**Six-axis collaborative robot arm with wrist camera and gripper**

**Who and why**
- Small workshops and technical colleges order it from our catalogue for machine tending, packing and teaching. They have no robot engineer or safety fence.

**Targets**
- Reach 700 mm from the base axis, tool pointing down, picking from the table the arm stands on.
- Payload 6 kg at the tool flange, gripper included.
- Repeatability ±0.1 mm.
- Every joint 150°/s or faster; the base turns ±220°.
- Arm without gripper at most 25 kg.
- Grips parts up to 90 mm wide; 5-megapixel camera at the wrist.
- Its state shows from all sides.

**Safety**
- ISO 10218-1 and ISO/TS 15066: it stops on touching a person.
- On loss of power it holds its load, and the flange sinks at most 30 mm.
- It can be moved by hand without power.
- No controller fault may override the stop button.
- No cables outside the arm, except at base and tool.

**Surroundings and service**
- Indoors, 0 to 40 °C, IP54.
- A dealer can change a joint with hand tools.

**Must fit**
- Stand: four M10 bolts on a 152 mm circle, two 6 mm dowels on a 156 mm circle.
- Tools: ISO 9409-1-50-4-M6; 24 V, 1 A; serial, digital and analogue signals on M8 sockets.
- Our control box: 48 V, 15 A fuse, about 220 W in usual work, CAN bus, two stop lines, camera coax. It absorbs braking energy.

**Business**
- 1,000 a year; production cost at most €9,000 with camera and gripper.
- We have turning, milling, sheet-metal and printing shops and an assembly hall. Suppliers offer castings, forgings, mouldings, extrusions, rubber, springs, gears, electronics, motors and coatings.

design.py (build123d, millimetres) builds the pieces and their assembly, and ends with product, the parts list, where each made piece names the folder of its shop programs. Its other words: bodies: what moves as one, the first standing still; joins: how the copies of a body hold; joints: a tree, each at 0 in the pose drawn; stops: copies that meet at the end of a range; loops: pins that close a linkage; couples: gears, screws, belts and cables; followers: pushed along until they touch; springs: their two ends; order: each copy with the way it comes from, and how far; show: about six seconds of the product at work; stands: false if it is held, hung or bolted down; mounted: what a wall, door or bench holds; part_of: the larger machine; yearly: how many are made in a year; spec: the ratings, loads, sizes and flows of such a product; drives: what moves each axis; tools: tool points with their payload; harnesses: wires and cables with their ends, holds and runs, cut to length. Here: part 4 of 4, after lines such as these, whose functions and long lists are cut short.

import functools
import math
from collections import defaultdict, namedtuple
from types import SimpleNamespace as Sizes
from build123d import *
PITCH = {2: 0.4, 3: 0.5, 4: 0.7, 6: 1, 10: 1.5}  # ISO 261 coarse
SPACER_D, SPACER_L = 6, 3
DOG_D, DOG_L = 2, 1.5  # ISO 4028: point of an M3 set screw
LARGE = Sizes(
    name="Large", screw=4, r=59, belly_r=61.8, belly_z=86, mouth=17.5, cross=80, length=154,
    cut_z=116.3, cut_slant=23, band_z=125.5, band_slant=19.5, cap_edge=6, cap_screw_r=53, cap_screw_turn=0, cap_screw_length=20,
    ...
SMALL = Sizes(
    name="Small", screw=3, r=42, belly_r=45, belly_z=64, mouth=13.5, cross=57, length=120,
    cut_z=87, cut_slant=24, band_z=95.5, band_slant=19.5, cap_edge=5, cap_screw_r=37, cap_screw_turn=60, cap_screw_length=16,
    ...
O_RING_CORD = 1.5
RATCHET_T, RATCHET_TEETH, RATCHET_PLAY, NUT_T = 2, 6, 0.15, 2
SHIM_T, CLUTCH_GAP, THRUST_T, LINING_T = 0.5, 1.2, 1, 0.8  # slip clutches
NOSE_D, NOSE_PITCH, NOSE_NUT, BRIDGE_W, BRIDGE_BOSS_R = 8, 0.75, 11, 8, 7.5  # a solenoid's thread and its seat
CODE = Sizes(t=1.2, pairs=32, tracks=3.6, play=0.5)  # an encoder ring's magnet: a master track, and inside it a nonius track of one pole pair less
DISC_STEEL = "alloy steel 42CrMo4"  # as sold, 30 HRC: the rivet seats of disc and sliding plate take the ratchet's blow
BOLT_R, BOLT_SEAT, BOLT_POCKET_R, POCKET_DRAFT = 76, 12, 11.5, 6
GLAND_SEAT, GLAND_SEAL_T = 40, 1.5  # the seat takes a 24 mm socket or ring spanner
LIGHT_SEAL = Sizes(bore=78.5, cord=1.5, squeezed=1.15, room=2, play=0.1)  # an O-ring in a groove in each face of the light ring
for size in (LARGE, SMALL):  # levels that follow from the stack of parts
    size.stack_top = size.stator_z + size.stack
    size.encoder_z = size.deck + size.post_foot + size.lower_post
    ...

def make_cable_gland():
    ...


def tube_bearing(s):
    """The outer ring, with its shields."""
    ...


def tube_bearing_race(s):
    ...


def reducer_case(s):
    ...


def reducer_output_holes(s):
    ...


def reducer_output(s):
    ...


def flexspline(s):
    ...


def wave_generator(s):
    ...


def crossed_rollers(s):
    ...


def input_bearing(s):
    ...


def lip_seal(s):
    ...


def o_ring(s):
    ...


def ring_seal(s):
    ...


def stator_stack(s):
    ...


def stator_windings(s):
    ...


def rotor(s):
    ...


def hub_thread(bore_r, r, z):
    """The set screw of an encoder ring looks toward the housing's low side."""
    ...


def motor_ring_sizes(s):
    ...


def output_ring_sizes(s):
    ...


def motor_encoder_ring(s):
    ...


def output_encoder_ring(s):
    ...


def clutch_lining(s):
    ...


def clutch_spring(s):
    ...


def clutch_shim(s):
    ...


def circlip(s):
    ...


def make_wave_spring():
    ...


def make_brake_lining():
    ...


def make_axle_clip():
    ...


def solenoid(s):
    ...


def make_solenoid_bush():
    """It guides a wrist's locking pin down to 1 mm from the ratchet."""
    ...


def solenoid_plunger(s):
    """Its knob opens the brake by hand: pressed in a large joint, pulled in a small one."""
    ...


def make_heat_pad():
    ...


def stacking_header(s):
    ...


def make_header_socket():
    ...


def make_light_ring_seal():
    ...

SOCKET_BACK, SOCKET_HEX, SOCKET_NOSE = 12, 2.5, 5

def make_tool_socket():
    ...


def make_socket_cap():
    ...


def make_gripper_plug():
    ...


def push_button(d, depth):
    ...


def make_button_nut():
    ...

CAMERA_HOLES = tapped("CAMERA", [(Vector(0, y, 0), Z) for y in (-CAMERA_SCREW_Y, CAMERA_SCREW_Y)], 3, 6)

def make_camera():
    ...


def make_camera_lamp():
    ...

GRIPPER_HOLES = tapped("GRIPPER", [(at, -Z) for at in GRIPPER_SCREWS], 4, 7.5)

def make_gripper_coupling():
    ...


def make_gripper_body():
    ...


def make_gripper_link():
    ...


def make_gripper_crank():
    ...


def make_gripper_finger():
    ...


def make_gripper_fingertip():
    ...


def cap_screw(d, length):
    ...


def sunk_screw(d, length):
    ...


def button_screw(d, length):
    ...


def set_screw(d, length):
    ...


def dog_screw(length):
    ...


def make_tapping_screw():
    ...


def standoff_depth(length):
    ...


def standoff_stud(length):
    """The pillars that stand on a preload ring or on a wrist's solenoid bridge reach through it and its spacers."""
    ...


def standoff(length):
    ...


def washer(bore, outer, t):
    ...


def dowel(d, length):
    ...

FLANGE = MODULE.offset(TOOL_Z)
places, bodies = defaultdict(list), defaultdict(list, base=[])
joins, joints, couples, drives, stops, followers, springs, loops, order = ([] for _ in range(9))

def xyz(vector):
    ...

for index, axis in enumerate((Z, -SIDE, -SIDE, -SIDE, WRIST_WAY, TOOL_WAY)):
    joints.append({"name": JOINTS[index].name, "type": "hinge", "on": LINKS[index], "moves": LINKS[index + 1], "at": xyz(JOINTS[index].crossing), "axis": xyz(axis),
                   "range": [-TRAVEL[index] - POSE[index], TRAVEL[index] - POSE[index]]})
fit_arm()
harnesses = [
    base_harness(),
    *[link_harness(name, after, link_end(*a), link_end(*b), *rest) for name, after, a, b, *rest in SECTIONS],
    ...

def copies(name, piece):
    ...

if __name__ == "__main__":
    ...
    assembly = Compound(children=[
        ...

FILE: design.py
        *copies("Small reducer case", reducer_case(SMALL)),  # Small reducer case
        *copies("Small reducer output", reducer_output(SMALL)),  # Small reducer output
        *copies("Small flexspline", flexspline(SMALL)),  # Small flexspline
        *copies("Small wave generator", wave_generator(SMALL)),  # Small wave generator
        *copies("Small crossed rollers", crossed_rollers(SMALL)),  # Small crossed rollers
        *copies("Small input bearing", input_bearing(SMALL)),  # Small input bearing
        *copies("Small lip seal", lip_seal(SMALL)),  # Small lip seal
        *copies("Small tube bearing", tube_bearing(SMALL)),  # Small tube bearing
        *copies("Small tube bearing race", tube_bearing_race(SMALL)),  # Small tube bearing race
        *copies("Small O ring", o_ring(SMALL)),  # Small O ring
        *copies("Small ring seal", ring_seal(SMALL)),  # Small ring seal
        *copies("Small stator stack", stator_stack(SMALL)),  # Small stator stack
        *copies("Small stator windings", stator_windings(SMALL)),  # Small stator windings
        *copies("Small rotor", rotor(SMALL)),  # Small rotor
        *copies("Small motor encoder ring", motor_encoder_ring(SMALL)),  # Small motor encoder ring
        *copies("Small output encoder ring", output_encoder_ring(SMALL)),  # Small output encoder ring
        *copies("Small circlip", circlip(SMALL)),  # Small circlip
        *copies("Small solenoid", solenoid(SMALL)),  # Small solenoid
        *copies("Small solenoid bush", make_solenoid_bush()),  # Small solenoid bush
        *copies("Small solenoid plunger", solenoid_plunger(SMALL)),  # Small solenoid plunger
        *copies("Small stacking header", stacking_header(SMALL)),  # Small stacking header
        *copies("Header socket", make_header_socket()),  # Header socket
        *copies("Wave spring", make_wave_spring()),  # Wave spring
        *copies("Axle clip", make_axle_clip()),  # Axle clip
        *copies("Cable gland", make_cable_gland()),  # Cable gland
        *copies("Gland seal", washer(20, 24, GLAND_SEAL_T)),  # Gland seal
        *copies("Tool socket", make_tool_socket()),  # Tool socket
        *copies("Socket cap", make_socket_cap()),  # Socket cap
        *copies("Button nut", make_button_nut()),  # Button nut
        *copies("Camera", make_camera()),  # Camera
        *copies("Camera lamp", make_camera_lamp()),  # Camera lamp
        *copies("Gripper coupling", make_gripper_coupling()),  # Gripper coupling
        *copies("Gripper body", make_gripper_body()),  # Gripper body
        *copies("Gripper link", make_gripper_link()),  # Gripper link
        *copies("Gripper finger", make_gripper_finger()),  # Gripper finger
        *copies("Gripper plug", make_gripper_plug()),  # Gripper plug
        *copies("Tapping screw", make_tapping_screw()),  # Tapping screw
        *copies("Free button", push_button(12, 12)),  # Free button
        *copies("Pod button", push_button(10, 11)),  # Pod button
        *copies("Tool dowel", dowel(6, 12)),  # Tool dowel
        *copies("Earth screw", button_screw(4, 8)),  # Earth screw
        *copies("Mounting bolt", cap_screw(10, BOLT_SEAT + 2)),  # Mounting bolt
        *copies("Mounting washer", washer(10.5, 20, 2)),  # Mounting washer
        *copies("Button screw M3x10", button_screw(3, 10)),  # Button screw M3x10
        *copies("Button screw M3x6", button_screw(3, 6)),  # Button screw M3x6
        *copies("Button screw M3x8", button_screw(3, 8)),  # Button screw M3x8
        *copies("Cap screw M3x10", cap_screw(3, 10)),  # Cap screw M3x10
        *copies("Cap screw M3x12", cap_screw(3, 12)),  # Cap screw M3x12
        *copies("Cap screw M3x16", cap_screw(3, 16)),  # Cap screw M3x16
        *copies("Cap screw M3x20", cap_screw(3, 20)),  # Cap screw M3x20
        *copies("Cap screw M3x30", cap_screw(3, 30)),  # Cap screw M3x30
        *copies("Cap screw M4x12", cap_screw(4, 12)),  # Cap screw M4x12
        *copies("Cap screw M4x40", cap_screw(4, 40)),  # Cap screw M4x40
        *copies("Cap screw M6x12", cap_screw(6, 12)),  # Cap screw M6x12
        *copies("Set screw M2x4", set_screw(2, 4)),  # Set screw M2x4
        *copies("Dog screw M3x6", dog_screw(6)),  # Dog screw M3x6
        *copies("Dog screw M3x10", dog_screw(10)),  # Dog screw M3x10
        *copies("Dowel 2.5x8", dowel(2.5, 8)),  # Dowel 2.5x8
        *copies("Dowel 3x8", dowel(3, 8)),  # Dowel 3x8
        *copies("Dowel 3x12", dowel(3, 12)),  # Dowel 3x12
        *copies("Dowel 4x16", dowel(4, 16)),  # Dowel 4x16
        *copies("Spacer", washer(3.2, SPACER_D, SPACER_L)),  # Spacer
        *copies("Standoff M3x10", standoff(10)),  # Standoff M3x10
        *copies("Standoff M3x12", standoff(12)),  # Standoff M3x12
        *copies("Standoff M3x16", standoff(16)),  # Standoff M3x16
        *copies("Standoff M3x20", standoff(20)),  # Standoff M3x20
        *copies("Standoff M3x40", standoff(40)),  # Standoff M3x40
        *copies("Standoff M3x50", standoff(50)),  # Standoff M3x50
        *copies("Standoff M3x60", standoff(60)),  # Standoff M3x60
        *copies("Standoff M3x8", standoff(8)),  # Standoff M3x8
        *copies("Sunk screw M3x10", sunk_screw(3, 10)),  # Sunk screw M3x10
        *copies("Sunk screw M3x12", sunk_screw(3, 12)),  # Sunk screw M3x12
        *copies("Sunk screw M3x8", sunk_screw(3, 8)),  # Sunk screw M3x8
        *copies("Sunk screw M4x10", sunk_screw(4, 10)),  # Sunk screw M4x10
        *copies("Sunk screw M4x12", sunk_screw(4, 12)),  # Sunk screw M4x12
        *copies("Clutch spring", clutch_spring(SMALL)),  # Clutch spring
        *copies("Clutch shim", clutch_shim(SMALL)),  # Clutch shim
        *copies("Clutch lining", clutch_lining(SMALL)),  # Clutch lining
        *copies("Large clutch spring", clutch_spring(LARGE)),  # Large clutch spring
        *copies("Large clutch shim", clutch_shim(LARGE)),  # Large clutch shim
        *copies("Large clutch lining", clutch_lining(LARGE)),  # Large clutch lining
        *copies("Brake lining", make_brake_lining()),  # Brake lining
        *copies("Heat pad", make_heat_pad()),  # Heat pad
        *copies("Digital socket", make_tool_socket()),  # Digital socket
        *copies("Gripper fingertip", make_gripper_fingertip()),  # Gripper fingertip
        *copies("Light ring seal", make_light_ring_seal()),  # Light ring seal
        *copies("Gripper crank", make_gripper_crank()),  # Gripper crank
    ])

# ---------------------------------------------------------------- Pieces
DARK_GREY, PALE_GREY, SILVER = "#66696a paint", "#a6b4ba paint", "#d5d8dc paint"
SCREW_STANDARDS = {"Cap": "ISO4762", "Sunk": "ISO10642", "Button": "ISO7380", "Set": "ISO4026"}
GRIPPER = "two-finger gripper with servo motor and worm gearbox, 105 mm stroke, 100 N, 24 V 1 A"
CAMERA = "colour autofocus camera, 5 megapixels, with ring lamp and serialiser for one coax, 5 V 2.5 W"
PUSH_SOLENOID = "tubular push solenoid 22 x 26 with cone pole and hand knob, 5 mm stroke, 64 ohm, 48 V 0.75 A to pull in, 1.5 W holding"
LOCK_SOLENOID = "tubular pull solenoid 12 x 26 with cone pole, 4 mm locking pin in a bush, 0.6 to 0.9 N spring and hand knob, 3 mm stroke, 96 ohm, 48 V 0.5 A to pull in, 0.7 W holding"
LINING = "resin-bonded friction material"


def made(name, material, finish, **more):
    return {name: {"folder": name.lower().replace(" ", "_"), "material": material, "finish": finish, **more}}


def bought(what, material, finish, grams, *threads, **more):
    return {"bought": what, "material": material, "finish": finish, "grams": grams, **({"threads": list(threads)} if threads else {}), **more}


def thread(male, d, pitch, start, end):
    return {"male": male, "d": d, "pitch": pitch, "from": [0, 0, start], "to": [0, 0, end]}


def threads_of(holes):
    return [{"male": False, "d": holes.d, "pitch": holes.pitch, "from": xyz(at), "to": xyz(at + into * holes.thread)} for at, into in holes.places]


def joint_pieces(s, reducer, motor, magnet, bearing, spring, grams):
    g, ring = Sizes(**grams), f"{2 * s.clutch_r} x {2 * s.shaft_r + 0.4}"
    code = f"axial magnetic nonius ring {2 * s.code_r:g} x {2 * (s.journal_r + CODE.play):g} for {s.reader}, {CODE.pairs} and {CODE.pairs - 1} pole pairs, poles of {s.pole}"
    return {
        **made(f"{s.name} cap", "PC-ABS", "#55585b plastic"),
        **made(f"{s.name} trim band", "PC-ABS", "#d3d6d6 plastic"),
        **made(f"{s.name} cap gasket", "foam", "#c9cccc rubber"),
        **made(f"{s.name} seam band", "rubber NBR", "#55585b rubber"),
        **made(f"{s.name} coupling ring", "aluminium 6061-T6", "polished aluminium"),
        **made(f"{s.name} output flange", "aluminium 6061-T6", "aluminium"),
        **made(f"{s.name} cable tube", "aluminium 6061-T6", "aluminium"),
        **made(f"{s.name} motor shaft", "aluminium 7075-T6", "aluminium"),
        **made(f"{s.name} ratchet", s.ratchet_steel, "blackened steel"),
        **made(f"{s.clutch} washer", "stainless steel 304", "stainless steel"),
        **made(f"{s.name} solenoid bridge", "stainless steel 304", "stainless steel"),
        **made(f"{s.name} drive board", "FR4", "green"),
        **made(f"{s.name} encoder board", "FR4", "green"),
        f"{s.name} reducer case": bought(reducer, "alloy steel and aluminium", "grey steel", g.case),
        f"{s.name} reducer output": bought(reducer, "bearing steel", "bright steel", g.output, *threads_of(reducer_output_holes(s))),
        f"{s.name} flexspline": bought(reducer, "alloy steel", "blackened steel", g.spline),
        f"{s.name} wave generator": bought(reducer, "alloy steel", "bright steel", g.cam),
        f"{s.name} crossed rollers": bought(reducer, "bearing steel", "bright steel", g.rollers),
        f"{s.name} input bearing": bought(reducer, "bearing steel", "steel", g.bearing),
        f"{s.name} lip seal": bought(reducer, "rubber NBR", "black rubber", 4),
        f"{s.name} O ring": {"bought": f"ORING {s.o_ring}x{O_RING_CORD}"},
        f"{s.name} ring seal": {"bought": f"ORING {s.ring_seal}x{O_RING_CORD}"},
        f"{s.name} stator stack": bought(motor, "laminated silicon steel", "steel", g.stack),
        f"{s.name} stator windings": bought(motor, "copper, potted", "copper", g.windings),
        f"{s.name} rotor": bought(motor, "steel ring with neodymium magnets", "nickel", g.rotor),
        f"{s.name} tube bearing": bought(bearing, "bearing steel", "steel", g.outer),
        f"{s.name} tube bearing race": bought(bearing, "bearing steel", "steel", g.inner),
        f"{s.name} motor encoder ring": bought(f"{code}, on a hub {2 * s.motor_ring_r} x {2 * s.shaft_r - 1}", "aluminium and bonded neodymium", "black plastic", g.ring,
                                               *threads_of(hub_thread(*motor_ring_sizes(s)))),
        f"{s.name} output encoder ring": bought(f"{code}, on a hub {2 * s.output_ring_r} x {2 * s.journal_r - 1:g}", "aluminium and bonded neodymium", "black plastic", g.ring,
                                                *threads_of(hub_thread(*output_ring_sizes(s)))),
        f"{s.clutch} spring": bought(f"wave spring washer {ring} x {s.clutch_strip}, {spring}", "spring steel", "blackened steel", g.spring, flexible=True),
        f"{s.clutch} shim": bought(f"shim washer {2 * s.shaft_r} x {2 * s.clutch_r} x {SHIM_T}, picked in steps of 0.1", "spring steel", "steel", g.shim),
        f"{s.clutch} lining": bought(f"friction washer {ring} x {LINING_T}, dry, friction 0.35", LINING, "#4a3f36 plastic", 0.4),
        f"{s.name} circlip": bought(f"shaft circlip DIN 471 {2 * s.shaft_r} x {s.circlip_t}", "spring steel", "blackened steel", g.clip, flexible=True),
        f"{s.name} solenoid": bought(magnet, "steel and copper", "zinc steel", g.solenoid, thread(True, NOSE_D, NOSE_PITCH, s.solenoid_z, s.solenoid_z - s.nose_length)),
        f"{s.name} solenoid plunger": bought(magnet, "soft iron on a hardened steel rod", "steel", g.plunger),
        f"{s.name} stacking header": bought(f"stacking header 2 x 4, 1.27 pitch, {s.upper_post} mm between boards", "PA6 and brass", "black plastic", 0.3),
    }


def fasteners():
    found = {}
    for name in places:
        kind, *_, size = name.split() * 2
        if kind in SCREW_STANDARDS and " screw " in name:
            found[name] = {"bought": f"{SCREW_STANDARDS[kind]} {size}", "finish": "grey steel" if kind == "Sunk" else "blackened steel"}
        elif kind == "Dowel":
            found[name] = {"bought": f"ISO2338 {size}"}
        elif kind == "Dog":
            length = int(size.split("x")[1])
            found[name] = bought(f"set screw with dog point ISO 4028 M3 x {length}", "alloy steel", "blackened steel", round(0.04 * length, 1), thread(True, 3, PITCH[3], 0, DOG_L - length))
        elif kind == "Standoff":
            length = int(size.split("x")[1])
            found[name] = bought(f"steel spacer pillar M3 x {length}, {standoff_stud(length)} mm stud", "free-cutting steel 11SMnPb30", "zinc steel", round(0.2 * length, 1),
                                 thread(True, 3, PITCH[3], 0, -standoff_stud(length)), thread(False, 3, PITCH[3], length, length - standoff_depth(length)))
    return found


pieces = {
    **made("Base", "aluminium A356", "#a9adb0 paint"),
    **made("Base cover", "aluminium 5052-H32", "aluminium"),
    **made("Shoulder housing", "aluminium A356", DARK_GREY),
    **made("Arm housing", "aluminium A356", DARK_GREY),
    **made("Forearm housing", "aluminium A356", DARK_GREY),
    **made("Wrist housing", "aluminium A356", DARK_GREY),
    **made("Upper arm tube", "aluminium A356", DARK_GREY),
    **made("Elbow", "aluminium A356", PALE_GREY),
    **made("Forearm tube", "aluminium A356", DARK_GREY),
    **made("End module", "aluminium 6061-T6", SILVER),
    **made("Tool flange", "aluminium 6061-T6", "aluminium"),
    **made("Light ring", "PC", "#8fe6ae plastic"),
    **made("IO board", "FR4", "green"),
    **made("Camera neck", "aluminium 6061-T6", SILVER),
    **made("Camera plate", "aluminium 5052-H32", "aluminium"),
    **made("Pod rear shell", "PC-ABS", SILVER),
    **made("Pod front shell", "PC-ABS", SILVER),
    **made("Camera window", "acrylic", "clear"),
    **made("Brake disc", DISC_STEEL, "blackened steel"),
    **made("Preload ring", "stainless steel 304", "stainless steel"),
    **made("Sliding plate", DISC_STEEL, "blackened steel"),
    **made("Brake lever", "stainless steel 304", "stainless steel"),
    **made("Guide pin", "case-hardening steel 16MnCr5", "steel", set=True),
    **made("Catch pin", "case-hardening steel 16MnCr5", "steel", set=True),
    **made("Lever axle", "stainless steel 303", "stainless steel"),
    **made("Tie post", "brass C260", "brass", set=True),
    **made("Tool tie post", "brass C260", "brass", set=True),
    **made("Pressure ring", "stainless steel 304", "stainless steel"),
    **made("Heat bridge", "aluminium 6063-T6", "aluminium"),
    **made("Brake spring", "spring steel", "steel"),
    **made("Brake spacer", "aluminium 6061-T6", "aluminium"),
    **made("Brake shim", "stainless steel 304", "stainless steel"),
    **made("Base gasket", "foam", "black rubber"),
    **made("Upper arm gasket", "foam", "black rubber"),
    **made("Elbow gasket", "foam", "black rubber"),
    **made("Forearm gasket", "foam", "black rubber"),
    **joint_pieces(LARGE, "strain wave reducer, light hollow hat unit 25, 100 to 1, 108 N m on average and 157 at peak, bore 29, cross-drilled input", "frameless torque motor 85 x 13, bore 51, 1.4 N m, 48 V 9 A",
                   PUSH_SOLENOID, "thin ball bearing 6704 ZZ, 20 x 27 x 4", "free height 2.1, 240 N",
                   dict(case=610, output=520, spline=45, cam=350, rollers=46, bearing=30, stack=164, windings=168, rotor=106, ring=11, clip=3, solenoid=56, plunger=10,
                        outer=4, inner=2, spring=1.4, shim=1.2)),
    **joint_pieces(SMALL, "strain wave reducer, light hollow hat unit 17, 100 to 1, 39 N m on average and 54 at peak, bore 19, cross-drilled input", "frameless torque motor 60 x 10, bore 33, 0.5 N m, 48 V 4 A",
                   LOCK_SOLENOID, "thin ball bearing 6702 ZZ, 15 x 21 x 4", "free height 2.6, 55 N",
                   dict(case=370, output=200, spline=20, cam=127, rollers=14, bearing=22, stack=68, windings=70, rotor=45, ring=5, clip=2, solenoid=16, plunger=4.5,
                        outer=2.4, inner=1.4, spring=0.6, shim=0.9)),
    "Large solenoid nut": bought(f"thin panel nut M{NOSE_D} x {NOSE_PITCH}", "steel", "zinc steel", 0.9, thread(False, NOSE_D, NOSE_PITCH, 0, NUT_T)),
    "Small solenoid bush": bought(LOCK_SOLENOID, "bronze", "bronze", 0.6),
    "Header socket": bought("header socket 2 x 4, 1.27 pitch", "PA6 and bronze", "black plastic", 0.2),
    "Wave spring": bought("wave spring washer 77 x 65 x 0.5, free height 3.4, 64 N at 2 mm", "spring steel", "blackened steel", 5, flexible=True),
    "Brake lining": bought("friction washer 75.6 x 60 x 0.8, dry, friction 0.35", LINING, "#4a3f36 plastic", 2.5),
    "Spacer": bought("spacer sleeve 6 x 3.2 x 3", "steel", "zinc steel", 0.5),
    "Heat pad": bought("soft thermal pad 34 x 14 x 2, insulating, 5 W/mK, self-adhesive on one side", "silicone", "grey rubber", 2.8),
    "Light ring seal": {"bought": f"ORING {LIGHT_SEAL.bore}x{LIGHT_SEAL.cord}"},
    "Axle clip": {"bought": "DIN6799 2.3"},
    "Cable gland": bought("cable gland M20 x 1.5, for 12 mm cable", "PA6", "black plastic", 12, thread(True, 20, 1.5, 0, -10)),
    "Gland seal": bought(f"sealing washer for an M20 gland, 24 x 20 x {GLAND_SEAL_T}", "PE", "black plastic", 0.2),
    **{name: bought(f"M8 panel socket, {poles} poles, with leads, 24 V {amps} A", "brass", "nickel", 7, thread(True, 8, 0.5, 0, -SOCKET_BACK), thread(True, 8, 1, SOCKET_HEX, SOCKET_HEX + SOCKET_NOSE))
       for name, poles, amps in (("Tool socket", 4, 3), ("Digital socket", 8, 1.5))},
    "Socket cap": bought("M8 sealing cap", "PA6", "black plastic", 1, thread(False, 8, 1, 0, SOCKET_NOSE + 0.5)),
    "Gripper plug": bought("M8 straight cable plug, 4 poles", "TPU and brass", "black plastic", 8, thread(False, 8, 1, 0, SOCKET_NOSE + 0.5)),
    "Free button": bought("metal push button 12 mm, momentary, with leads, 24 V 0.1 A", "stainless steel", "chrome", 8, thread(True, 12, 0.75, 0, -12)),
    "Pod button": bought("metal push button 10 mm, momentary, with leads, 24 V 0.1 A", "stainless steel", "chrome", 5, thread(True, 10, 0.75, 0, -11)),
    "Button nut": bought("slotted ring nut M10 x 0.75", "brass", "nickel", 0.6, thread(False, 10, 0.75, 0, -NUT_T)),
    "Camera": bought(CAMERA, "aluminium and glass", "black paint", 70, *threads_of(CAMERA_HOLES)),
    "Camera lamp": bought(CAMERA, "aluminium board with LEDs", "white plastic", 5),
    "Gripper coupling": bought("gripper coupling for ISO 9409-1-50-4-M6", "aluminium", "black paint", 90, *threads_of(GRIPPER_HOLES)),
    "Gripper body": bought(GRIPPER, "aluminium and steel", "#1c1d21 paint", 720),
    "Gripper crank": bought(GRIPPER, "aluminium", "#1c1d21 paint", 35),
    "Gripper link": bought(GRIPPER, "aluminium", "#1c1d21 paint", 30),
    "Gripper finger": bought(GRIPPER, "aluminium", "#1c1d21 paint", 21),
    "Gripper fingertip": bought(GRIPPER, "aluminium", "#c8b96a paint", 14),
    "Tapping screw": {"bought": "TAPPING 2.9x13"},
    "Tool dowel": {"bought": "ISO2338 6x12"},
    "Earth screw": {"bought": "ISO7380 M4x8"},
    "Mounting bolt": bought("M10 socket head bolt of the stand", "alloy steel", "blackened steel", 22, thread(True, 10, 1.5, 0, -BOLT_SEAT - 2), hosted=True),  # ends at the stand
    "Mounting washer": {"bought": "ISO7089 M10"},
    **fasteners(),
}

product = {
    "name": "Six-axis collaborative robot arm, 700 mm, 6 kg, with wrist camera and gripper",
    "yearly": 1000,
    "pieces": pieces,
    "bodies": bodies,
    "joins": joins,
    "joints": joints,
    "couples": couples,
    "loops": loops,
    "followers": followers,
    "stops": stops,
    "springs": springs,
    "drives": drives,
    "tools": [{"on": "Tool flange-1", "at": xyz(FLANGE.origin), "payload_kg": 6}],
    "harnesses": harnesses,
    "order": order,
    "show": [
        {"move": {"J1": -50, "J2": -2, "J3": 40, "J4": 51, "J5": 42, "J6": 45}, "seconds": 1.2},
        {"move": {"J2": 9, "J3": 57, "J4": 23}, "seconds": 0.7},
        {"move": {"grip": 30}, "seconds": 0.5},
        {"move": {"J2": -2, "J3": 40, "J4": 51}, "seconds": 0.6},
        {"move": {"J1": 70, "J6": -90}, "seconds": 1.3},
        {"move": {"J2": 9, "J3": 57, "J4": 23}, "seconds": 0.6},
        {"move": {"grip": 0}, "seconds": 0.5},
        {"move": {"J1": 0, "J2": 0, "J3": 0, "J4": 0, "J5": 0, "J6": 0}, "seconds": 1.3},
    ],
    "stands": False,
    "mounted": ["Base-1"],
    "part_of": "robot cell with stand and control box",
    "spec": {"grams": 22100 + 1000, "volts": 48, "watts": 220, "ip": 54, "mates": [["Tool flange-1", "PCD 50"], ["Base-1", f"PCD {2 * BOLT_R}"]]},  # arm and gripper
}
